**Background**

Small machine builders use slotted aluminium framing for camera slides, test rigs and light handling. They buy it through dealers from a specialist maker, and many then spend days building their own moving axis. They need a ready-built belt-driven linear actuator that bolts to the framing. The maker is a small framing and motion workshop and plans 500 a year.

**Goals**

- Stroke of 340 mm. Other strokes should need only different cut lengths.
- Carry 2 kg, centred on a level carriage.
- Push with 11 N while running at 333 mm/s, and hold 40 N at standstill under power.
- Return to the same place within 0.5 mm.
- Sell at about £150 through dealers, which leaves about £65 for parts and labour.

**Constraints**

- At most 660 mm long, 115 mm wide and 60 mm high, and at most 1.4 kg with its motor.
- The framing has a 20 mm grid and M5 hardware. Its grooves are 9.16 mm wide at the mouth and narrow at 90 degrees to 6.25 mm.
- The payload bolts on with M5 screws on a 10 mm grid.
- Customers replace motors themselves, so the motor face is NEMA 17: four M3 threads on a 31 mm square, a 22 mm pilot and a 5 mm shaft.
- The customer's two-phase driver runs on 24 V and gives up to 2 A a phase. The customer's machine also supplies the home switch and the stop circuit.
- Use is indoors and dry, with light workshop dust. The user won't lubricate anything.
- The volume can't pay for press dies or moulds made for one part. One fitter assembles each unit with hand tools.

## Design

**What the motor has to do**

I start with the forces. The carriage will weigh about 0.15 kg, so 11 N on 2.15 kg gives about 5 m/s² before friction. Full speed then comes after about 11 mm, which is quick enough in a 340 mm stroke.

A 40 mm long NEMA 17 stepper holds 0.4 N m at 1.68 A a phase, inside the driver's 2 A. I drive the belt directly. A 30-tooth pulley of 2 mm pitch moves 60 mm a turn on a pitch radius of 9.55 mm, so the motor holds 0.4 / 0.00955 = 41.9 N. With 32 teeth it would hold only 39.3 N, so 30 is close to the limit. At 333 mm/s the motor turns at 333 rpm, and 11 N needs 0.105 N m, about a quarter of the holding torque. A full step is 60 / 200 = 0.3 mm. That suits a 0.5 mm target without a gearbox or an encoder.

**Finding room for the belt**

The obvious layout puts both belt runs above the rail. Over a rail 40 mm high, the pulley's axis would then be at least 50 mm above the rail's underside and the motor's top at 71 mm, which breaks the 60 mm limit.

A 20 x 40 framing section has a cavity in its middle, so I stand it on edge and put the axis at 30 mm. The upper run then leaves both axles level with the mouth of the top groove, its back 0.07 mm below the rail's top, and climbs from there to the carriage. The return run passes through the cavity. Laid flat, the same rail would have the return run in a bottom groove, which the customer needs for mounting. On edge, the bottom groove stays free, and so do the lower side grooves between the end brackets.

The price is a close fit. At the tooth tips the 6 mm belt has only 0.13 mm on each side in the groove. I flare the top groove to 8.4 mm over the last 4 mm at each end, so that the sawn edge can't bite the belt. The flanges let the belt wander 0.3 mm either way, so a trial must show whether it rubs further in; if it does, the flare must be longer.

The rail is 6063-T6, extruded in the framing's standard section, so it needs no new die. It is cut to stroke plus 160 mm, here 500 mm.

**Wheels on the same rail**

A ball rail and carriage would run more stiffly, but it would take a large share of the £65 and still need a beam under it. The framing's V grooves are already a track. Four acetal wheels with 90 degree flanks run in the upper side grooves. Acetal runs dry on anodised aluminium, and each wheel has two closed 625 bearings. The payload and carriage put 21.5 / 4 = 5.4 N on each wheel, along its axle. Close to an end of travel, the belt climbs 5 mm to the carriage plate within 33 mm. At the 80 N that it can see when holding, it pulls down with 80 x 5 / 33 = 12 N, 66 mm from the plate's middle, and brings the nearest two wheels to about 15 N each.

The wheel holes in the carriage plate are 64 mm apart along the rail and 40.5 mm across. A longer wheelbase would fit inside 660 mm, but each millimetre of it costs a millimetre of rail. Two wheels hang on plain spacers. The other two hang on eccentric spacers with 0.6 mm of throw, which set the preload.

The carriage plate is 3 mm 6061-T6, 90 x 100 mm, laser cut. Only its wheel holes are reamed, because they set the wheels' positions. With 20 N at its middle and 40.5 mm between wheels, the bending moment is 20 x 40.5 / 4 = 203 N mm. Through the row of holes on the centreline that makes about 3 MPa. The plate clears the rail by 2.5 mm, so a 1.5 mm low screw head fits underneath if the screw goes in before the carriage rolls on.

**Two ends from one blank**

Milled end blocks would be accurate but slow to make. I fold each end from 2 mm DC01 steel as a U that straddles the rail. The pair weighs about 0.26 kg. With about 0.40 kg of rail and 0.26 kg of motor, the mass limit allows steel. Both brackets come from one blank, punched on a turret with one small forming tool for the bosses, so neither needs a press die.

The motor bolts to one cheek, and its shaft crosses to the other. The shaft is 24 mm long and its tip passes the inner face of the opposite cheek, so that cheek has a 3 mm boss to make room.

At the other end a smooth aluminium idler runs on two 695 bearings. The belt's tooth tips ride on its 17.1 mm track, which holds the belt at the same heights as the pulley does. An M5 axle clamps the bearings to the near boss alone. A sleeve carries the nut's force through the far boss, so the nut can't squeeze the U.

**Pulling the belt tight**

When 40 N pushes the carriage, the slackening run can lose no more than 40 N. I therefore set 40 N in each run, which is 80 N on each axis. Under the holding force the pulley sees up to 120 N and the idler up to 160 N.

The idler's load acts 11.3 mm from the middle of a cheek's sheet. If one cheek took it all at the screw holes, where 27.5 mm of sheet is left, the stress would be 160 x 11.3 / 18.3 = 99 MPa. DC01 yields at about 140 MPa at the lowest. The far boss also helps once the sleeve has moved 0.12 mm.

The motor's shaft is more of a worry. At its front bearing, 120 N on a 14.3 mm lever makes 140 MPa in the 5 mm shaft and loads the bearing with about 172 N. The motor must be ordered for that side load.

A tensioning screw would add parts to every unit. Instead, the fitter hooks a spring balance into the idler bracket's web, pulls it out along the grooves with 80 N and tightens its eight screws. Each belt end goes down through a slot in the plate and folds back on itself with six teeth in mesh, held by a cable tie.

I buy the motor, pulley, belt, bearings, shims, nuts and screws. The spacers, wheels and idler are turned from bar.

**Putting it together**

The belt is threaded through the bare rail first, because the end units later block the cavity. The carriage rolls on with its eccentrics wide, and they are turned in until the wheels grip. Tee nuts slide in from both ends, then the two finished end units go on. The belt ends are folded and tied, and tensioning comes last.

To change the belt, the fitter cuts two ties and takes off the end units. A hex key reaches the motor's screws through holes in the opposite cheek. The motor stands still, so no cable flexes. Its socket faces along the rail, below the carriage plate.

**Against the brief**

- **Stroke:** met with the axles 541 mm apart. There are then 341.1 mm between stops, so 0.56 mm is spare at each end. The belt's length decides where the idler bracket settles, so the fitter must check that distance; below 540 mm the stroke falls short and the belt must be cut longer. The stops are a wheel against a steel tab, without a buffer, and serve only as a last resort.
- **Other strokes:** met, since only the rail and belt change length.
- **Payload:** met for the plate at 2 kg, centred and level, with the rail bolted to its frame: 3 MPa against a yield of about 240 MPa. The wheels' grip at 15 N each is to be tested.
- **11 N at 333 mm/s:** to be tested with the customer's driver.
- **40 N holding:** to be tested. The motor gives 41.9 N on paper, if it is ordered for the side load and the driver doesn't cut its current at standstill, as many do. The margin is thin, and there is no brake when power is off. The belt's tied folds, which see up to 80 N, need the same test.
- **Return within 0.5 mm:** to be tested.
- **Size:** met at 593 x 102 x 52 mm.
- **Mass:** met by estimate at 1.2 kg.
- **Framing and payload interfaces:** met. A flat payload needs 2 mm spacers under it, because the wheel bolts' heads stand 1.5 mm above the plate, and 5 mm if it reaches over the belt's ties. Brackets on the lower side grooves must stay under the wheel bolts, whose tips are 15.5 mm above the rail's underside.
- **Motor interface:** missed for an ordinary motor. The face fits, but the unit needs a motor that is rated for the 120 N side load and has a 24 mm shaft whose flat reaches within 4 mm of its face, since the pulley's grub screw sits 5.8 mm from that face. A 15 mm flat is too short, and an ordinary motor isn't rated for that load, so the customer's own replacement may not fit or last. Before release the pulley must be turned round, with its hub toward the far cheek, and the side load on the motor must be brought within an ordinary motor's rating, by giving the pulley bearings of its own. The model has neither change yet: its pulley's hub still faces the motor, and the side load is still 120 N.
- **Driver:** met at 1.68 A a phase.
- **Dust and dry running:** to be tested. The bearings are closed, but the top groove is open.
- **Tooling and labour:** met, with no press die or mould and only hand tools.
- **Cost:** not costed; parts and labour must be priced against the £65 before release. The shared rail and track, the common bracket blank and the missing tensioner serve it.

One more weak spot is the eccentric. Its collar wall is 0.41 mm at the thinnest, and on the opposite side the bolt's head overlaps the plate by only 0.3 mm. The pressure there at the bolt's full tightness is still to be worked out, and the head must be wider if the plate would dent.

design.py (build123d, millimetres) builds the pieces and their assembly, and ends with product, the parts list, where each made piece names the folder of its shop programs. Its other words: bodies: what moves as one, the first standing still; joins: how the copies of a body hold; joints: a tree, each at 0 in the pose drawn; stops: copies that meet at the end of a range; couples: gears, screws, belts and cables; cables: drawn only; order: each copy with the way it comes from, and how far; show: about six seconds of the product at work; stands: false if it is held, hung or bolted down; mounted: what a wall, door or bench holds; in_place: wound, tied or threaded where it sits; carries: the load of its use; yearly: how many are made in a year; spec: the ratings, loads, sizes and flows of such a product; aside: pushed off its place meanwhile; drives: what moves each axis; tools: tool points with their payload. Part 1 of 2:

FILE: design.py
"""Modular belt-drive actuator: a four-wheel gantry on a 20 x 40 V-slot rail, moved by a NEMA 17 stepper."""
import math

from build123d import *


# Stroke
TRAVEL = 340
GANTRY_X = 35
THRUST, HOLDING, SPEED = 11, 40, 333  # N running, N at standstill (0.4 N m on the pulley), mm/s
PAYLOAD = 2  # kg on a level rail

# Rail: V-slot 2040 standard section
GRID = 20
RAIL_L, RAIL_W, RAIL_H, RAIL_CORNER = TRAVEL + 160, GRID, 2 * GRID, 1.5
GROOVE_Z = (GRID / 2, RAIL_H - GRID / 2)
MOUTH, THROAT, LIP = 9.16, 6.25, 1.8
CHAMBER_W, GROOVE_DEPTH, FLOOR_W = 11, 6.1, 5.68  # takes slot 6 tee nuts
CENTRE_LINE = 0.25  # depth of the drill guide in each groove's floor
CORE_D = 4.2  # takes an M5 thread
RAIL_FILLET = 0.4
ENTRY_W, ENTRY_L = 8.4, 4  # the top groove flares at each end, so that the sawn edge can't bite the belt
END_BEVEL = 0.6  # on both wide faces at each end; it leads the bracket on

# Stepper: NEMA 17 face
MOTOR_W, MOTOR_HOLES, MOTOR_THREAD_L = 42, 31, 4.5
FRONT_CAP_L, STACK_L, REAR_CAP_L = 14, 16, 10
CAP_BEVEL, STACK_BEVEL = 4.7, 7.7
PILOT_D, PILOT_H = 22, 2
RELIEF_D, RELIEF_DEPTH = 30, 0.5  # a shallow ring round the pilot
SHAFT_D, SHAFT_L, FLAT_DEPTH = 5, 24, 0.5
FLAT_L = 21  # runs on under the pulley's hub
MOTOR_L = FRONT_CAP_L + STACK_L + REAR_CAP_L
STACK_FRONT, STACK_REAR = -FRONT_CAP_L, -FRONT_CAP_L - STACK_L
POLES, POLE_TEETH, ROTOR_TEETH = 8, 6, 50  # 1.8 degrees a step
STATOR_BORE, AIR_GAP, YOKE_AF, POLE_W, SHOE_T = 26, 0.1, 37, 4.5, 1.6
INSULATOR_T, INSULATOR_H, COIL_R, COIL_T, COIL_BUILD = 0.8, 4, 15, 3, 2
MAGNET_D, MAGNET_T = 22, 1
CAP_ROOM_AF, FRONT_FLOOR, REAR_FLOOR, CAP_HOLE = 37.6, -5, -35.5, 8
FRONT_BEARING_Z, REAR_BEARING_Z, WAVE_H = -4.5, -37.6, 0.9
TIE_SCREW_L, TIE_SCREW_SUNK = 30, 2.5
BOARD_Z, BOARD_T, BOARD_X = -35.2, 1, 13
SOCKET_W, SOCKET_X, SOCKET_PINS, SOCKET_PITCH = 14, (19, 25.5), 6, 2  # mates with a JST PHR-6 plug
LEAD_D = 0.4
CUP_L = (STACK_L - MAGNET_T) / 2

# Belt: GT2 standard, 6 wide
PITCH, BELT_W, BELT_BACK, TOOTH_H, TOOTH_R, CORD_HEIGHT = 2, 6, 0.63, 0.75, 0.55, 0.25
TENSION = HOLDING  # N a run; the slack run stays taut under the full holding force, anywhere in the stroke
TIE_OUT, MESH_OUT, RAMP_OUT = 12, 8, 54  # from the plate's edge
TAIL_OUT = MESH_OUT + 6 * PITCH  # six teeth in mesh under each fold
TIE_W, TIE_T, TIE_HEAD = 2.5, 1, (4.5, 4.5, 3.5)

# Drive pulley: GT2 standard, bought with its flanges swaged on; 60 mm a turn
TEETH = 30
PITCH_R = TEETH * PITCH / (2 * math.pi)
PULLEY_D = round(2 * (PITCH_R - CORD_HEIGHT), 1)
PULLEY_W = BELT_W + 0.6  # between the flanges
PULLEY_BORE = 5.02  # slides on the NEMA 17 shaft
GAP_DEPTH, GAP_R, GAP_MOUTH, TIP_R = 0.77, 0.58, 1.3, 0.15  # GT2 groove
FLANGE_D, FLANGE_T = 25, 0.8
HUB_D, HUB_END, STUB_END = 15, 9.5, -5.5
GRUB_Z, GRUB_L, GRUB_ANGLES = 6.5, 5, (0, 90)  # the first bears on the flat
PULLEY_TURN = 120  # the shaft's flat, from the direction of the rail

# Idler
IDLER_D = round(PULLEY_D - 2 * TOOTH_H, 1)  # the tooth tips ride on it, so both runs stay level
IDLER_FLANGE_D, IDLER_TRACK = 22, PULLEY_W
IDLER_SEAT = 12.99  # an N7 seat for 695 bearings
BUSH_D, BUSH_L = 10, 1  # DIN 988 shim ring between the inner rings
IDLER_RIB_D = BUSH_D + 0.3  # keeps the bush within 0.15 of the axis, where the axle's tip finds it
IDLER_SPACER_D = 7.5  # spacer and sleeve bear on the inner rings only
IDLER_SLEEVE_L = 11.5  # slides through the far boss and stands proud of it, so the nut can't pinch the cheeks
AXLE_L = 40

# End brackets, measured from the pulley's axis
SHEET, BEND_R, COAT = 2, 2, 0.08
AXIS_Z = GROOVE_Z[1]
AXIS_X = RAIL_L / 2 + 20.5
# drawn as folded, free to slide; about 40 N of the screws' pull springs each tab onto the rail, and the rest clamps it
CHEEK_PLAY = 0.25  # a side, after coating
CHEEK_IN = RAIL_W / 2 + CHEEK_PLAY + COAT
CHEEK_OUT = CHEEK_IN + SHEET
WEB_X, HEAD_X, TAB_X = -26, 22.5, 59
BOTTOM, TAB_TOP, HEAD_TOP, BRACKET_CORNER = -29.5, 9, 22, 3
WEB_BOTTOM, WEB_TOP = -28, 20
BEND_X = WEB_X + SHEET + BEND_R
SCREW_X = (30.5, 30.5 + GRID)
BOSS_D, BOSS_H, BOSS_BLEND = 24, 3, 2  # the form tool leaves the foot of the boss unrounded
BOSS_FACE = CHEEK_OUT + BOSS_H
RAIL_HOLE, AXLE_HOLE, MOTOR_HOLE, WEB_HOLE, PILOT_HOLE = 5.5, 5.3, 3.4, 5.3, 22.4  # before coating
SLEEVE_HOLE = 7.9  # 0.24 of play on the idler's sleeve after coating
MOTOR_BOSSES = {-1: AXLE_HOLE}  # cheek and hole; the near boss makes room for the shaft's tip
IDLER_BOSSES = {1: AXLE_HOLE, -1: SLEEVE_HOLE}  # the second is on the far side
WEB_HOLE_Z = (9, 9 - GRID)
RAIL_SCREW_L, MOTOR_SCREW_L = 8, 6
TEE_L, TEE_W, TEE_T, TEE_TONGUE = 10, 9.5, 3.3, (5.8, 1.2)  # 20 series; the screw engages 4.3 when tight, and a longer one would bottom

# Wheels: V-slot solid wheel standard
WHEEL_D, WHEEL_W, WHEEL_CROWN = 23.89, 10.23, 5.89
WHEEL_SEAT, WHEEL_RIB_D = 15.93, 13.9  # 0.07 tight on 625 bearings; the rib between them holds the tyre
WHEEL_X = 32
PRELOAD = 0.06  # how far the eccentrics press each tyre into its groove
WHEEL_Y = RAIL_W / 2 + (WHEEL_D + WHEEL_CROWN - MOUTH) / 2 - PRELOAD  # the flanks lie on the groove's bevels
SHIM_D, SHIM_T = 8, 1
SPACER_L = 6  # V-slot standard: a low-profile M5 head under the plate clears the rail by 1
SPACER_D, SPACER_BORE = 10, 5.1
ECCENTRIC_AF, COLLAR_D, COLLAR_L, THROW = 10, 7.12, 2.5, 0.6
BOLT_HEAD_D, BOLT_HEAD_H = 9, 1.5
BOLT_L = 30  # passes right through the lock nut's insert

# Standard parts: bore, inner ring, outside, width
BEARING_625, BEARING_695 = (5, 8.5, 16, 5), (5, 7.6, 13, 4)
M3, M5, WASHER_T = 3, 5, 1
IDLER_W = 2 * BEARING_695[3] + BUSH_L
IDLER_SPACER_L = CHEEK_IN - COAT + BOSS_H - IDLER_W / 2
WHEEL_STACK = 2 * BEARING_625[3] + SHIM_T
EDGE, LEAD_IN = 0.2, 0.3

# Gantry plate
PLATE_L, PLATE_W, PLATE_T, PLATE_CORNER = 90, 100, 3, 3
PLATE_Z = AXIS_Z + WHEEL_STACK / 2 + SHIM_T + SPACER_L
PLATE_HOLE = 5.3  # as cut; passes M5
BOLT_HOLE, ECCENTRIC_HOLE = 5.1, 7.2  # reamed
HOLE_PITCH = GRID / 2  # both ways: the mounting holes mate with V-slot standard plates, brackets and rail ends
WHEEL_ROWS = [WHEEL_Y + k * HOLE_PITCH for k in range(3)]  # for rails 20, 40 and 60 wide
LONG_SLOT_L = 25
BELT_SLOT_X, BELT_SLOT_L, BELT_SLOT_W = 40, 9.5, 3
BELT_SLOT_Y = (-WHEEL_Y, 0, WHEEL_Y + HOLE_PITCH / 2)

ECCENTRIC_HOLES = [(x, y) for y in WHEEL_ROWS for x in (-WHEEL_X, 0, WHEEL_X)]
AXLE_HOLES = [(x, -y) for x, y in ECCENTRIC_HOLES]
MOUNTING_ROWS = {0: (0, 1, 2), 1: (0, 2), 1.5: (1.5,), 2: (1, 2), 3: (1, 2), 4: (2,)}  # a quarter of the plate: each row's columns, in pitches
MOUNTING_HOLES = sorted({(i * column * HOLE_PITCH, j * row * HOLE_PITCH)
                         for row, columns in MOUNTING_ROWS.items() for column in columns for i in (-1, 1) for j in (-1, 1)})
MOTOR_PATTERN = [(i * MOTOR_HOLES / 2, j * MOTOR_HOLES / 2) for i in (-1, 1) for j in (-1, 1)]
RAIL_PATTERN = [(x, z - AXIS_Z) for x in SCREW_X for z in GROOVE_Z]
ON_BASE = (Align.CENTER, Align.CENTER, Align.MIN)
UNDER_BASE = (Align.CENTER, Align.CENTER, Align.MAX)


# ---------------------------------------------------------------- shared features

def both_sides(half):
    """A closed outline from its half at positive first coordinate."""
    return [*half, *[(-u, v) for u, v in reversed(half) if u]]


def turned(profile):
    """A solid of revolution about Z from its (radius, z) corners."""
    with BuildPart() as part:
        with BuildSketch(Plane.XZ):
            Polygon(*profile, align=None)
        revolve(axis=Axis.Z)
    return part.part


def sleeve(bore, outside, length):
    """A ring that stands on z = 0."""
    with BuildPart() as part:
        Cylinder(outside / 2, length, align=ON_BASE)
        Hole(bore / 2)
    return part.part


def spacer(outside, length):
    """A tube for an M5 screw that stands on z = 0, with broken edges and a lead-in at each end of its bore."""
    with BuildPart() as part:
        Cylinder(outside / 2, length, align=ON_BASE)
        chamfer(part.edges().filter_by(GeomType.CIRCLE), EDGE)
        Hole(SPACER_BORE / 2)
        chamfer(part.edges().filter_by(GeomType.CIRCLE).group_by(SortBy.RADIUS)[0], LEAD_IN)
    return part.part


def hexagon_bar(across_flats, length):
    """A hexagon that stands on z = 0, with its corners turned off at both ends."""
    corner = across_flats / math.sqrt(3)
    flat, drop = across_flats / 2 - 0.1, (corner - across_flats / 2 + 0.2) * math.tan(math.radians(30))
    with BuildPart() as part:
        with BuildSketch():
            RegularPolygon(corner, 6)
        extrude(amount=length)
        add(turned([(0, 0), (flat, 0), (corner + 0.1, drop), (corner + 0.1, length - drop), (flat, length), (0, length)]), mode=Mode.INTERSECT)
    return part.part


# ---------------------------------------------------------------- rail

def rail_section():
    """Six V grooves, two core holes, and the cavity that the belt's return run passes through."""
    bevel, taper = (MOUTH - THROAT) / 2, (CHAMBER_W - FLOOR_W) / 2
    groove = both_sides([
        (MOUTH / 2 + 1, 1), (THROAT / 2, -bevel), (THROAT / 2, -LIP), (CHAMBER_W / 2, -LIP),
        (CHAMBER_W / 2, taper - GROOVE_DEPTH), (FLOOR_W / 2, -GROOVE_DEPTH),
        (CENTRE_LINE, -GROOVE_DEPTH), (0, -GROOVE_DEPTH - CENTRE_LINE)])
    mouths = [((0, RAIL_H), 0), ((0, 0), 180), *[((side * RAIL_W / 2, z), -90 * side) for side in (1, -1) for z in GROOVE_Z]]
    shelf = (GRID - CHAMBER_W) / 2 - LIP
    quarter = [(FLOOR_W / 2, GROOVE_DEPTH), (FLOOR_W / 2 + GROOVE_DEPTH - shelf, shelf), (RAIL_W / 2 - LIP, shelf)]
    cavity = both_sides([*quarter, *[(u, -v) for u, v in reversed(quarter)]])
    with BuildSketch() as section:
        with Locations((0, RAIL_H / 2)):
            RectangleRounded(RAIL_W, RAIL_H, RAIL_CORNER)
            Polygon(*cavity[::-1], align=None, mode=Mode.SUBTRACT)
        fillet(section.face().inner_wires()[0].vertices(), RAIL_FILLET)
        with Locations(*[Location(at, angle) for at, angle in mouths]):
            Polygon(*groove[::-1], align=None, mode=Mode.SUBTRACT)
        with Locations(*[(0, z) for z in GROOVE_Z]):
            Circle(CORE_D / 2, mode=Mode.SUBTRACT)
    return section.sketch


def make_rail():
    section = rail_section()
    with BuildPart() as rail:
        extrude(Plane.YZ.offset(-RAIL_L / 2) * section, amount=RAIL_L, dir=(1, 0, 0))
        with BuildSketch(Plane.XY.offset(RAIL_H)):
            with PolarLocations(RAIL_L / 2, 2):
                Polygon((0, ENTRY_W / 2), (-ENTRY_L, BELT_W / 2), (-ENTRY_L, -BELT_W / 2), (0, -ENTRY_W / 2), align=None)
        extrude(amount=-LIP, mode=Mode.SUBTRACT)
        with BuildSketch() as plan:
            Rectangle(RAIL_L, RAIL_W)
            chamfer(plan.vertices(), END_BEVEL)
        extrude(amount=RAIL_H, mode=Mode.INTERSECT)
    return rail.part


# ---------------------------------------------------------------- end brackets

def boss(side, face):
    """The form that raises a cheek's face at that distance from the middle; its wall slopes at 45 degrees."""
    with BuildPart() as form:
        with Locations(Plane((0, side * face, 0), z_dir=(0, side, 0))):
            Cone(BOSS_D / 2 + BOSS_H, BOSS_D / 2, BOSS_H, align=ON_BASE)
    return form.part


def rings(part, *places):
    """The round edges of each (radius, distance from the middle)."""
    return [edge for edge in part.edges().filter_by(GeomType.CIRCLE)
            if any(math.dist((edge.radius, abs(edge.arc_center.Y)), place) < 0.01 for place in places)]


def bracket(bossed):
    """A U that straddles the rail's end. Its origin is on the pulley's axis, and its tabs point to +x."""
    forms = [(boss(side, CHEEK_OUT), boss(side, CHEEK_IN)) for side in bossed]
    with BuildPart() as part:
        # folded channel
        with BuildSketch(Plane.XY.offset(BOTTOM)):
            with Locations((WEB_X, 0)):
                RectangleRounded(2 * TAB_X, 2 * CHEEK_OUT, BEND_R + SHEET, align=(Align.MIN, Align.CENTER))
            with Locations((WEB_X + SHEET, 0)):
                RectangleRounded(2 * TAB_X, 2 * CHEEK_IN, BEND_R, align=(Align.MIN, Align.CENTER), mode=Mode.SUBTRACT)
        extrude(amount=HEAD_TOP - BOTTOM)
        # outline of the cheeks
        with BuildSketch(Plane.XZ) as cheek:
            Polygon((BEND_X, BOTTOM), (TAB_X, BOTTOM), (TAB_X, TAB_TOP), (HEAD_X, TAB_TOP), (HEAD_X, HEAD_TOP), (BEND_X, HEAD_TOP), align=None)
            fillet([v for v in cheek.vertices() if math.dist((v.X, v.Y), (HEAD_X, TAB_TOP)) > 1], BRACKET_CORNER)
            with Locations((WEB_X, WEB_BOTTOM)):
                Rectangle(-WEB_X, WEB_TOP - WEB_BOTTOM, align=Align.MIN)
        extrude(amount=CHEEK_OUT, both=True, mode=Mode.INTERSECT)
        # embossed bosses
        for raised, hollow in forms:
            add(raised)
            add(hollow, mode=Mode.SUBTRACT)
        fillet(rings(part, (BOSS_D / 2, BOSS_FACE), (BOSS_D / 2 + BOSS_H, CHEEK_IN)), BOSS_BLEND)
        for side, hole in bossed.items():
            with BuildSketch(Plane.XZ):
                Circle(hole / 2)
            extrude(amount=BOSS_FACE, dir=(0, side, 0), mode=Mode.SUBTRACT)
        # holes through both cheeks: tee-nut screws, NEMA 17 square
        with BuildSketch(Plane.XZ):
            with Locations(*RAIL_PATTERN):
                Circle(RAIL_HOLE / 2)
            with Locations(*MOTOR_PATTERN):
                Circle(MOTOR_HOLE / 2)
        extrude(amount=CHEEK_OUT, both=True, mode=Mode.SUBTRACT)
        # mounting holes in the web, on the V-slot grid
        with BuildSketch(Plane.YZ.offset(WEB_X)):
            with Locations(*[(0, z) for z in WEB_HOLE_Z]):
                Circle(WEB_HOLE / 2)
        extrude(amount=SHEET, mode=Mode.SUBTRACT)
    return part.part


def make_motor_bracket():
    folded = bracket(MOTOR_BOSSES)
    with BuildPart() as part:
        add(folded)
        with BuildSketch(Plane.XZ):
            Circle(PILOT_HOLE / 2)  # takes the NEMA 17 pilot
        extrude(amount=-CHEEK_OUT, mode=Mode.SUBTRACT)
    return part.part


def make_idler_bracket():
    return bracket(IDLER_BOSSES)


# ---------------------------------------------------------------- pulley and idler

def make_pulley():
    root, rim = PULLEY_D / 2 - GAP_DEPTH, PULLEY_D / 2 + 0.05
    flank = (root + GAP_R * (1 - math.sin(math.radians(15))), GAP_R * math.cos(math.radians(15)))
    with BuildSketch() as gap:
        with BuildLine():
            ThreePointArc(flank, (root, 0), (flank[0], -flank[1]))
            Polyline((flank[0], -flank[1]), (rim, -GAP_MOUTH / 2), (rim, GAP_MOUTH / 2), flank)
        make_face()
    with BuildPart() as part:
        # toothed rim
        with BuildSketch() as teeth:
            Circle(PULLEY_D / 2)
            with PolarLocations(0, TEETH, start_angle=180 / TEETH):
                add(gap.sketch, mode=Mode.SUBTRACT)
            tips = [v for v in teeth.vertices() if math.hypot(v.X, v.Y) > PULLEY_D / 2 - 0.01 and abs(v.Y) > 0.01]
            fillet(tips, TIP_R)
        extrude(amount=PULLEY_W / 2, both=True)
        # flanges and hub
        with Locations(*[(0, 0, side * (PULLEY_W + FLANGE_T) / 2) for side in (1, -1)]):
            Cylinder(FLANGE_D / 2, FLANGE_T)
        with Locations((0, 0, STUB_END)):
            Cylinder(HUB_D / 2, HUB_END - STUB_END, align=ON_BASE)
        Hole(PULLEY_BORE / 2)
        ends = part.edges().group_by(Axis.Z)
        chamfer(ends[0] + ends[-1], LEAD_IN)
        for angle in GRUB_ANGLES:
            with BuildSketch(Plane.YZ.rotated((0, 0, angle))):
                with Locations((0, GRUB_Z)):
                    Circle(M3 / 2)
            extrude(amount=HUB_D / 2, mode=Mode.SUBTRACT)
    return part.part


def bearing_bore(seat, rib_d, rib_w, width):
    """Half of a bore with a seat at each end and a rib between them, from the middle outward."""
    return [(rib_d / 2, rib_w / 2), (seat / 2, rib_w / 2), (seat / 2, width / 2 - LEAD_IN), (seat / 2 + LEAD_IN, width / 2)]


def roller(half):
    return turned([*[(r, -z) for r, z in half], *reversed(half)])


def make_idler():
    rim, face, track = IDLER_FLANGE_D / 2, IDLER_W / 2, IDLER_TRACK / 2
    return roller([*bearing_bore(IDLER_SEAT, IDLER_RIB_D, BUSH_L, IDLER_W),
                   (rim - EDGE, face), (rim, face - EDGE), (rim, track), (IDLER_D / 2, track)])


def make_idler_bush():
    return sleeve(SPACER_BORE, BUSH_D, BUSH_L)


def make_idler_spacer():
    return spacer(IDLER_SPACER_D, IDLER_SPACER_L)


def make_idler_sleeve():
    return spacer(IDLER_SPACER_D, IDLER_SLEEVE_L)


# ---------------------------------------------------------------- gantry

def make_gantry_plate():
    with BuildPart() as plate:
        with BuildSketch():
            RectangleRounded(PLATE_L, PLATE_W, PLATE_CORNER)
            with GridLocations(2 * WHEEL_X, 0, 2, 1):
                SlotOverall(LONG_SLOT_L, PLATE_HOLE, rotation=90, mode=Mode.SUBTRACT)
            with Locations(*[(side * BELT_SLOT_X, y) for side in (-1, 1) for y in BELT_SLOT_Y]):
                SlotOverall(BELT_SLOT_L, BELT_SLOT_W, rotation=90, mode=Mode.SUBTRACT)
        extrude(amount=PLATE_T)
        with Locations(*ECCENTRIC_HOLES):
            Hole(ECCENTRIC_HOLE / 2)
        with Locations(*AXLE_HOLES):
            Hole(BOLT_HOLE / 2)
        with Locations(*MOUNTING_HOLES):
            Hole(PLATE_HOLE / 2)
    return plate.part


def make_wheel():
    side = (WHEEL_D - WHEEL_W + WHEEL_CROWN) / 2  # flanks at 45 degrees
    return roller([*bearing_bore(WHEEL_SEAT, WHEEL_RIB_D, SHIM_T, WHEEL_W), (side, WHEEL_W / 2), (WHEEL_D / 2, WHEEL_CROWN / 2)])


def make_plain_spacer():
    return spacer(SPACER_D, SPACER_L)


def make_eccentric_spacer():
    body = hexagon_bar(ECCENTRIC_AF, SPACER_L)
    with BuildPart() as part:
        add(body)
        with Locations((0, 0, SPACER_L)):
            Cylinder(COLLAR_D / 2, COLLAR_L, align=ON_BASE)
        chamfer(part.edges().sort_by(Axis.Z)[-1], EDGE)
        with Locations((THROW, 0)):
            Hole(SPACER_BORE / 2)
    return part.part


# ---------------------------------------------------------------- belt

LAND_R = PULLEY_D / 2
BACK_R = LAND_R + BELT_BACK
TOOTH_SET = TOOTH_H - TOOTH_R  # from the land to the centre of a tooth's round


def make_belt():
    """Both runs and both wraps; the return run lies in the rail's cavity."""
    # the belt is one open length, BELT_L, whose upper runs go on as the two folded ends and pull the plate;
    # the upper run is drawn for every place of the gantry, so it also shows under the plate, where there is no belt
    run, wrap = 2 * AXIS_X, TEETH * PITCH / 2
    first = (PULLEY_TURN - 90 - 180 / TEETH) % (360 / TEETH) / 360 * TEETH * PITCH  # in step with the pulley's grooves
    centres = []
    for k in range(round(2 * (run + wrap) / PITCH)):
        half, along = divmod(first + k * PITCH, run + wrap)
        angle = min(along, wrap) / PITCH_R
        x, z = -AXIS_X - (LAND_R - TOOTH_SET) * math.sin(angle) + max(along - wrap, 0), (LAND_R - TOOTH_SET) * math.cos(angle)
        centres.append((-x, -z) if half else (x, z))
    with BuildPart() as belt:
        with BuildSketch(Plane.XZ):
            SlotCenterToCenter(run, 2 * BACK_R)
            SlotCenterToCenter(run, 2 * LAND_R, mode=Mode.SUBTRACT)
            with Locations(*centres):
                Circle(TOOTH_R)
        extrude(amount=BELT_W / 2, both=True)
    return belt.part


FOLD_L = 2 * (PLATE_L / 2 - BELT_SLOT_X) + PLATE_T + TAIL_OUT  # from the plate's edge, through the slot, to the tail's end
BELT_L = PITCH * math.ceil((4 * AXIS_X + TEETH * PITCH - PLATE_L + 2 * FOLD_L) / PITCH)  # as cut; none of it lies under the plate's middle
FOLD_T = 2 * BELT_BACK + TOOTH_H  # two layers, teeth in mesh
FOLD_Z = (PLATE_T - FOLD_T) / 2  # its underside, from the plate's


def make_belt_end():
    """It rises from the run, passes over the plate's edge and down the slot, and meshes with itself."""
    lift = TOOTH_H + BELT_BACK / 2
    bridge = BELT_SLOT_X + BELT_SLOT_W / 2 - PLATE_L / 2
    run_back, lower, upper = AXIS_Z + BACK_R - PLATE_Z, FOLD_Z + BELT_BACK / 2, FOLD_Z + FOLD_T - BELT_BACK / 2
    with BuildLine() as cord:
        FilletPolyline((TAIL_OUT, lower), (MESH_OUT, lower), (1, -lift), (bridge - lift, -lift), (bridge - lift, PLATE_T + lift),
                       (1, PLATE_T + lift), (MESH_OUT, upper), (TAIL_OUT + 1, upper), (RAMP_OUT, run_back - BELT_BACK), radius=lift)
    path = cord.wire()
    steps = [(path @ (s / path.length), path @ ((s + 0.01) / path.length)) for s in range(1, int(path.length) - 4, PITCH)]
    inward = [here + (ahead - here).normalized().cross(Vector(0, 0, 1)) * (BELT_BACK / 2 + TOOTH_SET) for here, ahead in steps]
    with BuildPart() as end:
        with BuildSketch(Plane.XZ):
            add(path)
            trace(line_width=BELT_BACK)
            with Locations(*[p for p in inward if not MESH_OUT < p.X < TAIL_OUT]):
                Circle(TOOTH_R)
            with Locations((MESH_OUT, FOLD_Z)):
                Rectangle(TAIL_OUT - MESH_OUT, FOLD_T, align=Align.MIN)
            with Locations((0, run_back)):
                Rectangle(2 * RAMP_OUT, PLATE_T, align=(Align.MIN, Align.MAX), mode=Mode.SUBTRACT)
        extrude(amount=BELT_W / 2, both=True)
    return end.part


def make_cable_tie():
    with BuildPart() as tie:
        with BuildSketch(Plane.YZ):
            RectangleRounded(BELT_W + 2 * TIE_T, FOLD_T + 2 * TIE_T, TIE_T)
            Rectangle(BELT_W, FOLD_T, mode=Mode.SUBTRACT)
        extrude(amount=TIE_W / 2, both=True)
        with BuildSketch(Plane.XY.offset(FOLD_T / 2 + TIE_T / 2)) as head:
            with Locations((0, BELT_W / 2)):
                RectangleRounded(*TIE_HEAD[:2], 0.8)
        extrude(amount=TIE_HEAD[2])
        with Locations((0, BELT_W / 2 + TIE_T / 2, FOLD_T / 2 + TIE_T)):
            Box(TIE_W, TIE_T, TIE_HEAD[2] + 0.5, align=ON_BASE)  # the trimmed tail
    return tie.part


# ---------------------------------------------------------------- standard parts

def shank(d, length):
    """Half section of a screw's shank, from its tip up to the head."""
    return [(0, -length), (0.38 * d, -length), (d / 2, 0.12 * d - length), (d / 2, 0)]


def socketed(body, top, key, depth):
    with BuildPart() as screw:
        add(body)
        with BuildSketch(Plane.XY.offset(top)):
            RegularPolygon(key / 2, 6, major_radius=False)
        extrude(amount=-depth, mode=Mode.SUBTRACT)
    return screw.part


def make_button_screw(d, length):
    """ISO 7380"""
    rim, top = 0.95 * d, 0.55 * d
    with BuildPart() as body:
        with BuildSketch(Plane.XZ):
            with BuildLine():
                Polyline((0.4 * d, top), (0, top), *shank(d, length), (rim, 0), (rim, 0.15 * top))
                RadiusArc((0.4 * d, top), (rim, 0.15 * top), 1.1 * d)
            make_face()
        revolve(axis=Axis.Z)
    return socketed(body.part, top, {M3: 2, M5: 3}[d], 0.35 * d)


def make_wheel_bolt():
    rim = BOLT_HEAD_D / 2
    body = turned([*shank(M5, BOLT_L), (rim, 0), (rim, BOLT_HEAD_H - LEAD_IN), (rim - LEAD_IN, BOLT_HEAD_H), (0, BOLT_HEAD_H)])
    return socketed(body, BOLT_HEAD_H, 3, 2.2)


def make_grub_screw():
    """ISO 4026"""
    return socketed(turned([*shank(M3, GRUB_L), (0, 0)]), 0, 1.5, 2)


def make_lock_nut():
    """ISO 7040 M5"""
    body, collar = hexagon_bar(8, 4.7), turned([(0, 4.7), (3.75, 4.7), (3.75, 5.6), (3.2, 6.2), (0, 6.2)])
    with BuildPart() as nut:
        add([body, collar])
        Hole(M5 / 2)
    return nut.part


def make_washer():
    """ISO 7089 M5"""
    return sleeve(5.3, 10, WASHER_T)


def make_shim():
    return sleeve(SPACER_BORE, SHIM_D, SHIM_T)


def make_tee_nut():
    """It bears under the groove's lips at z = 0."""
    tongue_w, tongue_h = TEE_TONGUE
    with BuildPart() as nut:
        with BuildSketch(Plane.YZ):
            Polygon(*both_sides([(tongue_w / 2, -TEE_T), (TEE_W / 2, (TEE_W - tongue_w) / 2 - TEE_T), (TEE_W / 2, 0),
                                 (tongue_w / 2, 0), (tongue_w / 2, tongue_h)]), align=None)
        extrude(amount=TEE_L / 2, both=True)
        Hole(M5 / 2)
    return nut.part


def make_inner_ring(bearing):
    bore, ring, _, width = bearing
    return sleeve(bore, ring, width)


def make_outer_ring(bearing):
    """With its balls and its two seals, which lie below the faces."""
    _, ring, outside, width = bearing
    seal, land, rim = ring / 2 + 0.05, outside / 2 - 1.2, outside / 2
    return turned([(seal, 0.3), (land, 0.3), (land, 0), (rim - EDGE, 0), (rim, EDGE), (rim, width - EDGE),
                   (rim - EDGE, width), (land, width), (land, width - 0.3), (seal, width - 0.3)])


# ---------------------------------------------------------------- stepper, one bought unit; its face is at z = 0

def motor_block(top, length, bevel, blend):
    with BuildPart() as block:
        with BuildSketch(Plane.XY.offset(top)) as outline:
            Rectangle(MOTOR_W, MOTOR_W)
            chamfer(outline.vertices(), bevel)
            fillet(outline.vertices(), blend)
        extrude(amount=-length)
    return block.part


def octagon(across_flats, **how):
    return RegularPolygon(across_flats / 2, POLES, major_radius=False, rotation=180 / POLES, **how)


def make_motor_front_cap():
    block = motor_block(0, FRONT_CAP_L, CAP_BEVEL, 2)
    with BuildPart() as cap:
        add(block)
        chamfer(cap.edges().group_by(Axis.Z)[-1] + cap.edges().group_by(Axis.Z)[0], EDGE)
        Cylinder(RELIEF_D / 2, RELIEF_DEPTH, align=UNDER_BASE, mode=Mode.SUBTRACT)
        with Locations((0, 0, PILOT_H)):
            Cylinder(PILOT_D / 2, PILOT_H + RELIEF_DEPTH, align=UNDER_BASE)
        chamfer(cap.edges().sort_by(Axis.Z)[-1], LEAD_IN)
        with BuildSketch(Plane.XY.offset(STACK_FRONT)):
            octagon(CAP_ROOM_AF)
        extrude(amount=FRONT_FLOOR - STACK_FRONT, mode=Mode.SUBTRACT)
        with Locations((0, 0, FRONT_BEARING_Z + BEARING_625[3])):
            Cylinder(BEARING_625[2] / 2, FRONT_CAP_L, align=UNDER_BASE, mode=Mode.SUBTRACT)
        Hole(CAP_HOLE / 2 + 0.5)
        with Locations(*MOTOR_PATTERN):
            Hole(M3 / 2)
    return cap.part


def make_motor_rear_cap():
    block = motor_block(STACK_REAR, REAR_CAP_L, CAP_BEVEL, 2)
    with BuildPart() as cap:
        add(block)
        chamfer(cap.edges().group_by(Axis.Z)[0], 0.5)
        chamfer(cap.edges().group_by(Axis.Z)[-1], EDGE)
        # ledge under the socket
        with Locations((SOCKET_X[1], 0, BOARD_Z)):
            Box(SOCKET_X[1] - SOCKET_X[0], SOCKET_W, MOTOR_L + BOARD_Z - 0.5, align=(Align.MAX, Align.CENTER, Align.MAX))
        with BuildSketch(Plane.XY.offset(REAR_FLOOR)):
            octagon(CAP_ROOM_AF)
        extrude(amount=STACK_REAR - REAR_FLOOR, mode=Mode.SUBTRACT)
        with Locations((0, 0, BOARD_Z)):
            Box(MOTOR_W, SOCKET_W, REAR_CAP_L, align=(Align.MIN, Align.CENTER, Align.MIN), mode=Mode.SUBTRACT)
        # bearing seat
        with Locations((0, 0, REAR_FLOOR)):
            Cylinder(BEARING_625[2] / 2 + 2, REAR_BEARING_Z + BEARING_625[3] - REAR_FLOOR, align=ON_BASE)
        with Locations((0, 0, REAR_BEARING_Z - WAVE_H)):
            Cylinder(BEARING_625[2] / 2, REAR_CAP_L, align=ON_BASE, mode=Mode.SUBTRACT)
        with Locations(Plane.XY.offset(-MOTOR_L).rotated((180, 0, 0))):
            Hole(CAP_HOLE / 2)
            with Locations(*MOTOR_PATTERN):
                CounterBoreHole(1.6, 3, TIE_SCREW_SUNK)
    return cap.part


def make_motor_stator():
    block, bore = motor_block(STACK_FRONT, STACK_L, STACK_BEVEL, 1), STATOR_BORE / 2
    with BuildSketch() as window:
        octagon(YOKE_AF)
        Circle(bore + SHOE_T, mode=Mode.SUBTRACT)
        with PolarLocations(YOKE_AF / 2, POLES):
            Rectangle(YOKE_AF / 2, POLE_W, mode=Mode.SUBTRACT)
        Circle(bore)
        with PolarLocations(bore + SHOE_T / 2, POLES, start_angle=180 / POLES):
            Rectangle(2 * SHOE_T, 1.2)
        with PolarLocations(0, POLES):
            pitch = 360 / ROTOR_TEETH
            with PolarLocations(bore, POLE_TEETH - 1, -pitch * (POLE_TEETH - 2) / 2, pitch * (POLE_TEETH - 1)):
                Rectangle(1.2, 0.9)
        with Locations(*MOTOR_PATTERN):
            Circle(1.6)
    with BuildPart() as stator:
        add(block)
        extrude(window.sketch, amount=-MOTOR_L, mode=Mode.SUBTRACT)
    return stator.part


def make_motor_insulator():
    with BuildPart() as former:
        with BuildSketch():
            octagon(CAP_ROOM_AF - 0.2)
            octagon(2 * (COIL_R + COIL_T), mode=Mode.SUBTRACT)
            with PolarLocations(COIL_R - INSULATOR_T / 2, POLES):
                Rectangle(INSULATOR_T, POLE_W + 2 * COIL_BUILD)
        extrude(amount=INSULATOR_H)
        with BuildSketch():
            with PolarLocations(COIL_R + COIL_T / 2, POLES):
                Rectangle(COIL_T + INSULATOR_T, POLE_W)
        extrude(amount=INSULATOR_T)
    return former.part


def make_motor_coil():
    core_w, core_l = POLE_W + INSULATOR_T, STACK_L + 2 * INSULATOR_T
    with BuildPart() as coil:
        with BuildSketch(Plane.YZ.offset(COIL_R)):
            RectangleRounded(core_w + 2 * COIL_BUILD, core_l + 2 * COIL_BUILD, COIL_BUILD + 0.4)
            RectangleRounded(core_w, core_l, 0.4, mode=Mode.SUBTRACT)
        extrude(amount=COIL_T)
    return coil.part


PIN_Y = [(k - (SOCKET_PINS - 1) / 2) * SOCKET_PITCH for k in range(SOCKET_PINS)]


def make_motor_board():
    with BuildPart() as board:
        with Locations((BOARD_X, 0, BOARD_Z)):
            Box(SOCKET_X[1] - BOARD_X, SOCKET_W, BOARD_T, align=(Align.MIN, Align.CENTER, Align.MIN))
    return board.part


def make_motor_socket():
    base, depth = BOARD_Z + BOARD_T, SOCKET_X[1] - SOCKET_X[0]
    height, outward = STACK_REAR - base, (Align.MAX, Align.CENTER, Align.CENTER)
    with BuildPart() as socket:
        with Locations((SOCKET_X[1], 0, base + height / 2)):
            Box(depth, SOCKET_W, height, align=outward)
            Box(depth - 1.5, SOCKET_W - 1.2, height - 1, align=outward, mode=Mode.SUBTRACT)
            with Locations((0, 0, height / 2)):
                Box(3, SOCKET_W - 5, 1.2, align=outward, mode=Mode.SUBTRACT)  # keyway for the plug
            with Locations(*[(-1, y, 0) for y in PIN_Y]):
                Box(depth - 2, 0.5, 0.5, align=outward)
    return socket.part


def make_motor_tie_screw():
    head = turned([*shank(M3, TIE_SCREW_L), (2.8, 0), (2.8, 1.1), (1.6, 2.4), (0, 2.4)])
    with BuildPart() as screw:
        add(head)
        with BuildSketch(Plane.XY.offset(2.4)):
            Rectangle(3, 0.7)
            Rectangle(0.7, 3)
        extrude(amount=-1.5, mode=Mode.SUBTRACT)
    return screw.part


def make_motor_wave_washer():
    return sleeve(BEARING_625[2] - 4, BEARING_625[2] - 0.3, WAVE_H)


def make_motor_shaft():
    with BuildPart() as shaft:
        with Locations((0, 0, REAR_BEARING_Z)):
            Cylinder(SHAFT_D / 2, SHAFT_L - REAR_BEARING_Z, align=ON_BASE)
        chamfer(shaft.edges().filter_by(GeomType.CIRCLE), LEAD_IN)
        with Locations((SHAFT_D / 2 - FLAT_DEPTH, 0, SHAFT_L)):
            Box(SHAFT_D, SHAFT_D, FLAT_L, align=(Align.MIN, Align.CENTER, Align.MAX), mode=Mode.SUBTRACT)
    return shaft.part


def make_motor_rotor_cup():
    with BuildPart() as cup:
        with BuildSketch():
            Circle(STATOR_BORE / 2 - AIR_GAP)
            with PolarLocations(STATOR_BORE / 2 - AIR_GAP, ROTOR_TEETH):
                Rectangle(1.4, 0.9, mode=Mode.SUBTRACT)
        extrude(amount=CUP_L)
        Hole(SHAFT_D / 2)
    return cup.part


def make_motor_magnet():
    return sleeve(SHAFT_D, MAGNET_D, MAGNET_T)


def make_motor_front_spacer():
    return sleeve(SHAFT_D, SHIM_D, FRONT_BEARING_Z - STACK_FRONT)


def make_motor_rear_spacer():
    return sleeve(SHAFT_D, SHIM_D, STACK_REAR - REAR_BEARING_Z - BEARING_625[3])

# ---------------------------------------------------------------- places

FLIP = Rot(180, 0, 0)
MOTOR_END, IDLER_END = Pos(-AXIS_X, 0, AXIS_Z), Pos(AXIS_X, 0, AXIS_Z) * Rot(0, 0, 180)
FACING_FRONT, FACING_BACK = Rot(90, 0, 0), Rot(-90, 0, 0)
MOTOR = MOTOR_END * Pos(0, CHEEK_OUT, 0) * FACING_FRONT  # its socket faces along the rail, where the plug has room
ROTOR = MOTOR * Rot(0, 0, PULLEY_TURN)
PULLEY = MOTOR_END * FACING_FRONT * Rot(0, 0, PULLEY_TURN) * FLIP
IDLER = Pos(AXIS_X, 0, AXIS_Z) * FACING_FRONT
PLATE = Pos(GANTRY_X, 0, PLATE_Z)
# on the middle plane of the rail, facing out through each of the sixteen screw holes
RAIL_FIXINGS = [end * Pos(x, 0, z) * facing for end in (MOTOR_END, IDLER_END) for facing in (FACING_FRONT, FACING_BACK) for x, z in RAIL_PATTERN]
# the eccentrics stand at mid range, with their throw pointing inward along the rail, so that no end stop knocks them
WHEEL_XY = [(GANTRY_X + side * WHEEL_X, -WHEEL_Y) for side in (-1, 1)] + [(GANTRY_X + side * (WHEEL_X - THROW), WHEEL_Y) for side in (-1, 1)]
WHEELS = [Pos(x, y, AXIS_Z) for x, y in WHEEL_XY]
WHEEL_BEARINGS = [wheel * Pos(0, 0, z) for wheel in WHEELS for z in (SHIM_T / 2, -WHEEL_STACK / 2)]
IDLER_BEARINGS = [IDLER * Pos(0, 0, z) for z in (BUSH_L / 2, -IDLER_W / 2)]
MOTOR_BEARINGS = [MOTOR * Pos(0, 0, z) for z in (FRONT_BEARING_Z, REAR_BEARING_Z)]
# just past each end of the stroke a wheel on a plain spacer meets the end of a bracket's tab
STOP_X = AXIS_X - TAB_X - WHEEL_X - math.sqrt((WHEEL_D / 2) ** 2 - (WHEEL_Y - CHEEK_OUT) ** 2)
STROKE = [round(-STOP_X - GANTRY_X, 2), round(STOP_X - GANTRY_X, 2)]

if __name__ == "__main__":
    rail_screw, motor_screw = make_button_screw(M5, RAIL_SCREW_L), make_button_screw(M3, MOTOR_SCREW_L)
    washer, shim, lock_nut, tee_nut, grub_screw = make_washer(), make_shim(), make_lock_nut(), make_tee_nut(), make_grub_screw()
    wheel, wheel_bolt, plain_spacer, eccentric_spacer = make_wheel(), make_wheel_bolt(), make_plain_spacer(), make_eccentric_spacer()
    inner_625, outer_625 = make_inner_ring(BEARING_625), make_outer_ring(BEARING_625)
    inner_695, outer_695 = make_inner_ring(BEARING_695), make_outer_ring(BEARING_695)
    belt_end, cable_tie = make_belt_end(), make_cable_tie()
    coil, insulator, tie_screw, cup = make_motor_coil(), make_motor_insulator(), make_motor_tie_screw(), make_motor_rotor_cup()

    assembly = Compound(children=[
        Location() * make_rail(),  # Rail-1
        MOTOR_END * make_motor_bracket(),  # Motor bracket-1
        IDLER_END * make_idler_bracket(),  # Idler bracket-1
        *[at * Pos(0, 0, RAIL_W / 2 - LIP) * tee_nut for at in RAIL_FIXINGS],  # Tee nut
        *[at * Pos(0, 0, CHEEK_OUT) * washer for at in RAIL_FIXINGS],  # Washer
        *[at * Pos(0, 0, CHEEK_OUT + WASHER_T) * rail_screw for at in RAIL_FIXINGS],  # Rail screw

        MOTOR * make_motor_front_cap(),  # Motor front cap-1
        MOTOR * make_motor_stator(),  # Motor stator-1
        MOTOR * make_motor_rear_cap(),  # Motor rear cap-1
        MOTOR * Pos(0, 0, STACK_FRONT) * insulator,  # Motor insulator-1
        MOTOR * Pos(0, 0, STACK_REAR) * FLIP * insulator,  # Motor insulator-2
        *[MOTOR * Pos(0, 0, STACK_FRONT - STACK_L / 2) * Rot(0, 0, k * 360 / POLES) * coil for k in range(POLES)],  # Motor coil
        MOTOR * make_motor_board(),  # Motor board-1
        MOTOR * make_motor_socket(),  # Motor socket-1
        *[MOTOR * Pos(x, y, TIE_SCREW_SUNK - MOTOR_L) * FLIP * tie_screw for x, y in MOTOR_PATTERN],  # Motor tie screw
        MOTOR * Pos(0, 0, REAR_BEARING_Z - WAVE_H) * make_motor_wave_washer(),  # Motor wave washer-1
        *[at * outer_625 for at in MOTOR_BEARINGS],  # Motor bearing outer ring
        *[at * inner_625 for at in MOTOR_BEARINGS],  # Motor bearing inner ring
        ROTOR * make_motor_shaft(),  # Motor shaft-1
        ROTOR * Pos(0, 0, STACK_REAR) * cup,  # Motor rotor cup-1
        ROTOR * Pos(0, 0, STACK_FRONT - CUP_L) * Rot(0, 0, 180 / ROTOR_TEETH) * cup,  # Motor rotor cup-2
        ROTOR * Pos(0, 0, STACK_REAR + CUP_L) * make_motor_magnet(),  # Motor magnet-1
        ROTOR * Pos(0, 0, STACK_FRONT) * make_motor_front_spacer(),  # Motor front spacer-1
        ROTOR * Pos(0, 0, REAR_BEARING_Z + BEARING_625[3]) * make_motor_rear_spacer(),  # Motor rear spacer-1
        *[MOTOR * Pos(x, y, SHEET) * motor_screw for x, y in MOTOR_PATTERN],  # Motor screw

        PULLEY * make_pulley(),  # Pulley-1
        *[PULLEY * Rot(0, 0, angle) * Pos(SHAFT_D / 2 - flat + GRUB_L, 0, GRUB_Z) * Rot(0, 90, 0) * grub_screw for angle, flat in zip(GRUB_ANGLES, (FLAT_DEPTH, 0))],  # Grub screw

        IDLER * make_idler(),  # Idler-1
        *[at * outer_695 for at in IDLER_BEARINGS],  # Idler bearing outer ring
        *[at * inner_695 for at in IDLER_BEARINGS],  # Idler bearing inner ring
        IDLER * Pos(0, 0, -BUSH_L / 2) * make_idler_bush(),  # Idler bush-1
        IDLER * Pos(0, 0, IDLER_W / 2) * make_idler_spacer(),  # Idler spacer-1
        IDLER * FLIP * Pos(0, 0, IDLER_W / 2) * make_idler_sleeve(),  # Idler sleeve-1
        IDLER * Pos(0, 0, BOSS_FACE) * washer,  # Washer-17
        IDLER * Pos(0, 0, BOSS_FACE + WASHER_T) * make_button_screw(M5, AXLE_L),  # Idler axle-1

        PLATE * make_gantry_plate(),  # Gantry plate-1
        *[Pos(x, y, PLATE_Z + PLATE_T) * wheel_bolt for x, y in WHEEL_XY],  # Wheel bolt
        *[PLATE * Pos(side * WHEEL_X, -WHEEL_Y, -SPACER_L) * plain_spacer for side in (-1, 1)],  # Plain spacer
        *[PLATE * Pos(side * WHEEL_X, WHEEL_Y, -SPACER_L) * Rot(0, 0, 90 + 90 * side) * eccentric_spacer for side in (-1, 1)],  # Eccentric spacer
        *[at * wheel for at in WHEELS],  # Wheel
        *[at * outer_625 for at in WHEEL_BEARINGS],  # Wheel bearing outer ring
        *[at * inner_625 for at in WHEEL_BEARINGS],  # Wheel bearing inner ring
        *[at * Pos(0, 0, z) * shim for z in (-SHIM_T / 2, WHEEL_STACK / 2) for at in WHEELS],  # Shim
        *[at * FLIP * Pos(0, 0, WHEEL_STACK / 2) * lock_nut for at in WHEELS],  # Lock nut
        IDLER * FLIP * Pos(0, 0, IDLER_W / 2 + IDLER_SLEEVE_L) * lock_nut,  # Lock nut-5

        Pos(0, 0, AXIS_Z) * make_belt(),  # Belt-1
        *[PLATE * Rot(0, 0, angle) * Pos(PLATE_L / 2, 0, 0) * belt_end for angle in (180, 0)],  # Belt end
        *[PLATE * Pos(side * (PLATE_L / 2 + TIE_OUT), 0, FOLD_Z + FOLD_T / 2) * cable_tie for side in (-1, 1)],  # Cable tie
    ])


# ---------------------------------------------------------------- the product

def copies(name, *numbers):
    return [f"{name}-{n}" for n in numbers]


def first(name, count):
    return copies(name, *range(1, count + 1))


def bearing(name, number):
    return [f"{name} bearing outer ring-{number}", f"{name} bearing inner ring-{number}"]


def put(names, way, travel):
    return {"put": names, "from": list(way), "travel": travel}


def thread(male, d, start, end):
    return {"male": male, "d": d, "pitch": {M3: 0.5, M5: 0.8}[d], "from": list(start), "to": list(end)}


def grub_thread(angle):
    return thread(False, M3, *[(Rot(0, 0, angle) * Pos(r, 0, GRUB_Z)).position for r in (HUB_D / 2, PULLEY_BORE / 2)])


def motor_part(material, finish, grams, **more):
    return {"bought": STEPPER, "material": material, "finish": finish, "grams": grams, **more}


def coil_lead(pole, pin, lane):
    """Enamelled wire from the rear of a pole's coil, round the insulator at the radius lane, to a pin's pad on the board."""
    coil_end, pad = STACK_REAR - INSULATOR_T - COIL_BUILD, BOARD_Z + BOARD_T
    start, end = math.radians(pole * 360 / POLES), math.asin(PIN_Y[pin - 1] / lane)
    way, through = math.copysign(1, end - start), []
    for share in (0, 0.5, 1):
        angle = start + (end - start) * share
        place = MOTOR * Pos(lane * math.cos(angle), lane * math.sin(angle), coil_end - LEAD_D / 2 + (pad - coil_end + LEAD_D) * share)
        along = place * Rot(0, 0, math.degrees(angle) + 90 * way)
        through.append(["frame", list(place.position), list(along.x_axis.direction)])
    return {"d": LEAD_D, "finish": "copper", "through": through}


STEPPER = "NEMA 17 stepper motor 42 x 40, 1.8 deg, 1.68 A a phase from a 24 V driver, 0.4 N m, long shaft flat"
BELT = f"GT2 timing belt {BELT_W} mm, open, glass cord, one length of {BELT_L} mm"
UP, DOWN, FRONT, BACK, LEFT, RIGHT = (0, 0, 1), (0, 0, -1), (0, -1, 0), (0, 1, 0), (-1, 0, 0), (1, 0, 0)
AXLE_BACK = {"Idler axle-1": [0, -29, 0]}  # its tip then lies just inside the spacer
WHEEL_NUMBERS = range(1, len(WHEELS) + 1)
MOTOR_FIXED = ["Motor front cap-1", "Motor stator-1", "Motor rear cap-1", *first("Motor insulator", 2), *first("Motor coil", POLES),
               "Motor board-1", "Motor socket-1", *first("Motor tie screw", 4), "Motor wave washer-1", *first("Motor bearing outer ring", 2)]
MOTOR_MOVING = ["Motor shaft-1", *first("Motor rotor cup", 2), "Motor magnet-1", "Motor front spacer-1", "Motor rear spacer-1",
                *first("Motor bearing inner ring", 2)]

product = {
    "name": f"Modular belt-drive linear actuator, NEMA 17, 20 x 40 rail, medium gantry, {TRAVEL} mm travel",
    "yearly": 500,
    "pieces": {
        "Rail": {"folder": "rail", "material": "aluminium 6063-T6", "finish": "anodised aluminium"},
        "Motor bracket": {"folder": "motor_bracket", "material": "steel DC01", "finish": "black paint"},  # powder coat
        "Idler bracket": {"folder": "idler_bracket", "material": "steel DC01", "finish": "black paint"},  # powder coat
        "Gantry plate": {"folder": "gantry_plate", "material": "aluminium 6061-T6", "finish": "black anodised"},
        "Wheel": {"folder": "wheel", "material": "acetal (POM)", "finish": "black plastic"},
        "Plain spacer": {"folder": "plain_spacer", "material": "aluminium 6061-T6", "finish": "aluminium"},
        "Eccentric spacer": {"folder": "eccentric_spacer", "material": "free-cutting steel 11SMnPb30", "finish": "nickel steel"},
        "Idler": {"folder": "idler", "material": "aluminium 6061-T6", "finish": "aluminium"},
        "Idler spacer": {"folder": "idler_spacer", "material": "aluminium 6061-T6", "finish": "aluminium"},
        "Idler sleeve": {"folder": "idler_sleeve", "material": "aluminium 6061-T6", "finish": "aluminium"},

        "Pulley": {"bought": f"GT2 timing pulley, {TEETH} teeth, bore {SHAFT_D}, two flanges, for a {BELT_W} mm belt", "material": "aluminium", "finish": "aluminium",
                   "grams": 8, "threads": [grub_thread(angle) for angle in GRUB_ANGLES]},
        "Idler bush": {"bought": f"DIN 988 shim ring {M5} x {BUSH_D} x {BUSH_L}", "material": "steel", "finish": "steel", "grams": 0.5},
        "Rail screw": {"bought": f"ISO7380 M5x{RAIL_SCREW_L}", "finish": "stainless steel"},
        "Motor screw": {"bought": f"ISO7380 M3x{MOTOR_SCREW_L}", "finish": "stainless steel"},
        "Idler axle": {"bought": f"ISO7380 M5x{AXLE_L}", "finish": "stainless steel"},
        "Grub screw": {"bought": f"ISO4026 M3x{GRUB_L}", "finish": "steel"},
        "Washer": {"bought": "ISO7089 M5"},
        "Lock nut": {"bought": "ISO7040 M5"},
        "Wheel bolt": {"bought": f"low-profile socket screw M5 x {BOLT_L}", "material": "steel", "finish": "blackened steel", "grams": 5,
                       "threads": [thread(True, M5, (0, 0, 0), (0, 0, -BOLT_L))]},
        "Tee nut": {"bought": "sliding T-slot nut M5, slot 6", "material": "steel", "finish": "zinc steel", "grams": 2,
                    "threads": [thread(False, M5, (0, 0, TEE_TONGUE[1]), (0, 0, -TEE_T))]},
        "Shim": {"bought": "precision shim washer 5 x 8 x 1", "material": "stainless steel", "finish": "stainless steel", "grams": 0.2},
        "Wheel bearing outer ring": {"bought": "BEARING 625"},
        "Wheel bearing inner ring": {"bought": "BEARING 625"},
        "Idler bearing outer ring": {"bought": "BEARING 695"},
        "Idler bearing inner ring": {"bought": "BEARING 695"},
        # Belt and both Belt ends are one uncut strand, bought once
        "Belt": {"bought": BELT, "material": "rubber", "finish": "black rubber", "grams": 9},
        "Belt end": {"bought": "folded end of that same " + BELT, "material": "rubber", "finish": "black rubber", "grams": 0.5},
        "Cable tie": {"bought": "cable tie 2.5 x 100", "material": "PA6", "finish": "black plastic", "grams": 0.2},

        "Motor front cap": motor_part("aluminium", "black paint", 33, threads=[thread(False, M3, (x, y, 0), (x, y, -MOTOR_THREAD_L)) for x, y in MOTOR_PATTERN]),
        "Motor stator": motor_part("electrical steel", "black paint", 90),
        "Motor rear cap": motor_part("aluminium", "black paint", 28),
        "Motor insulator": motor_part("PA6", "white plastic", 1),
        "Motor coil": motor_part("copper", "copper", 3),
        "Motor board": motor_part("FR4", "green plastic", 0.4),
        "Motor socket": motor_part("PA6", "white plastic", 0.4),
        "Motor tie screw": motor_part("steel", "zinc steel", 2),
        "Motor wave washer": motor_part("spring steel", "blackened steel", 0.2),
        "Motor bearing outer ring": motor_part("steel", "steel", 3.5),
        "Motor bearing inner ring": motor_part("steel", "steel", 1.5),
        "Motor shaft": motor_part("stainless steel", "stainless steel", 9),
        "Motor rotor cup": motor_part("electrical steel", "steel", 28),
        "Motor magnet": motor_part("neodymium", "nickel steel", 3),
        "Motor front spacer": motor_part("PA6", "black plastic", 0.3),
        "Motor rear spacer": motor_part("PA6", "white plastic", 0.1),
    },
    "bodies": {
        "frame": ["Rail-1"],
        # each eccentric turns in its seat to move its wheel by THROW either way, until its bolt clamps it; drawn as set
        "gantry": ["Gantry plate-1", *first("Wheel bolt", 4), *first("Plain spacer", 2), *first("Eccentric spacer", 2), *first("Shim", 8),
                   *first("Wheel bearing inner ring", 8), *first("Lock nut", 4), *first("Belt end", 2), *first("Cable tie", 2)],
        "rotor": [*MOTOR_MOVING, "Pulley-1", *first("Grub screw", 2)],
        "idler": ["Idler-1", *first("Idler bearing outer ring", 2)],
        **{f"wheel {n}": [f"Wheel-{n}", *copies("Wheel bearing outer ring", 2 * n - 1, 2 * n)] for n in WHEEL_NUMBERS},
    },
    "joins": [
        *[[f"Wheel bearing outer ring-{k}", f"Wheel-{n}", "press"] for n in WHEEL_NUMBERS for k in (2 * n - 1, 2 * n)],
        *[[ring, "Idler-1", "press"] for ring in first("Idler bearing outer ring", 2)],
        # each end is looped through its slot and held by its own meshed teeth, which the cable tie keeps together
        *[[f"Belt end-{n}", "Gantry plate-1", "tie"] for n in (1, 2)],
        *[[f"Cable tie-{n}", f"Belt end-{n}", "tie"] for n in (1, 2)],
    ],
    "joints": [
        {"name": "Travel", "type": "slide", "on": "frame", "moves": "gantry", "at": [GANTRY_X, 0, AXIS_Z], "axis": RIGHT, "range": STROKE},
        {"name": "motor", "type": "hinge", "on": "frame", "moves": "rotor", "at": [-AXIS_X, 0, AXIS_Z], "axis": BACK},
        {"name": "idler", "type": "hinge", "on": "frame", "moves": "idler", "at": [AXIS_X, 0, AXIS_Z], "axis": BACK},
        *[{"name": f"wheel {n}", "type": "hinge", "on": "gantry", "moves": f"wheel {n}", "at": [x, y, AXIS_Z], "axis": UP}
          for n, (x, y) in zip(WHEEL_NUMBERS, WHEEL_XY)],
    ],
    "stops": [
        {"joint": "travel", "at": STROKE[0], "between": ["Wheel-1", "Motor bracket-1"]},
        {"joint": "travel", "at": STROKE[1], "between": ["Wheel-2", "Idler bracket-1"]},
    ],
    "couples": [
        {"follows": "motor", "drive": "travel", "ratio": 360 / (TEETH * PITCH), "between": ["Pulley-1", "Belt end-1"], "belt": "Belt-1"},
        {"follows": "idler", "drive": "motor", "ratio": 1, "between": ["Idler-1", "Pulley-1"], "belt": "Belt-1"},
        *[{"follows": f"wheel {n}", "drive": "travel", "between": [f"Wheel-{n}", "Rail-1"], "friction": True} for n in WHEEL_NUMBERS],
    ],
    "drives": [{"joint": "travel", "by": ["Motor stator-1", "Motor shaft-1"], "rated": THRUST, "peak": HOLDING, "speed": SPEED, "brake": False}],
    "tools": [{"on": "Gantry plate-1", "at": [GANTRY_X, 0, PLATE_Z + PLATE_T], "payload_kg": PAYLOAD}],
    "carries": [{"on": ["Gantry plate-1"], "newtons": 10 * PAYLOAD}],
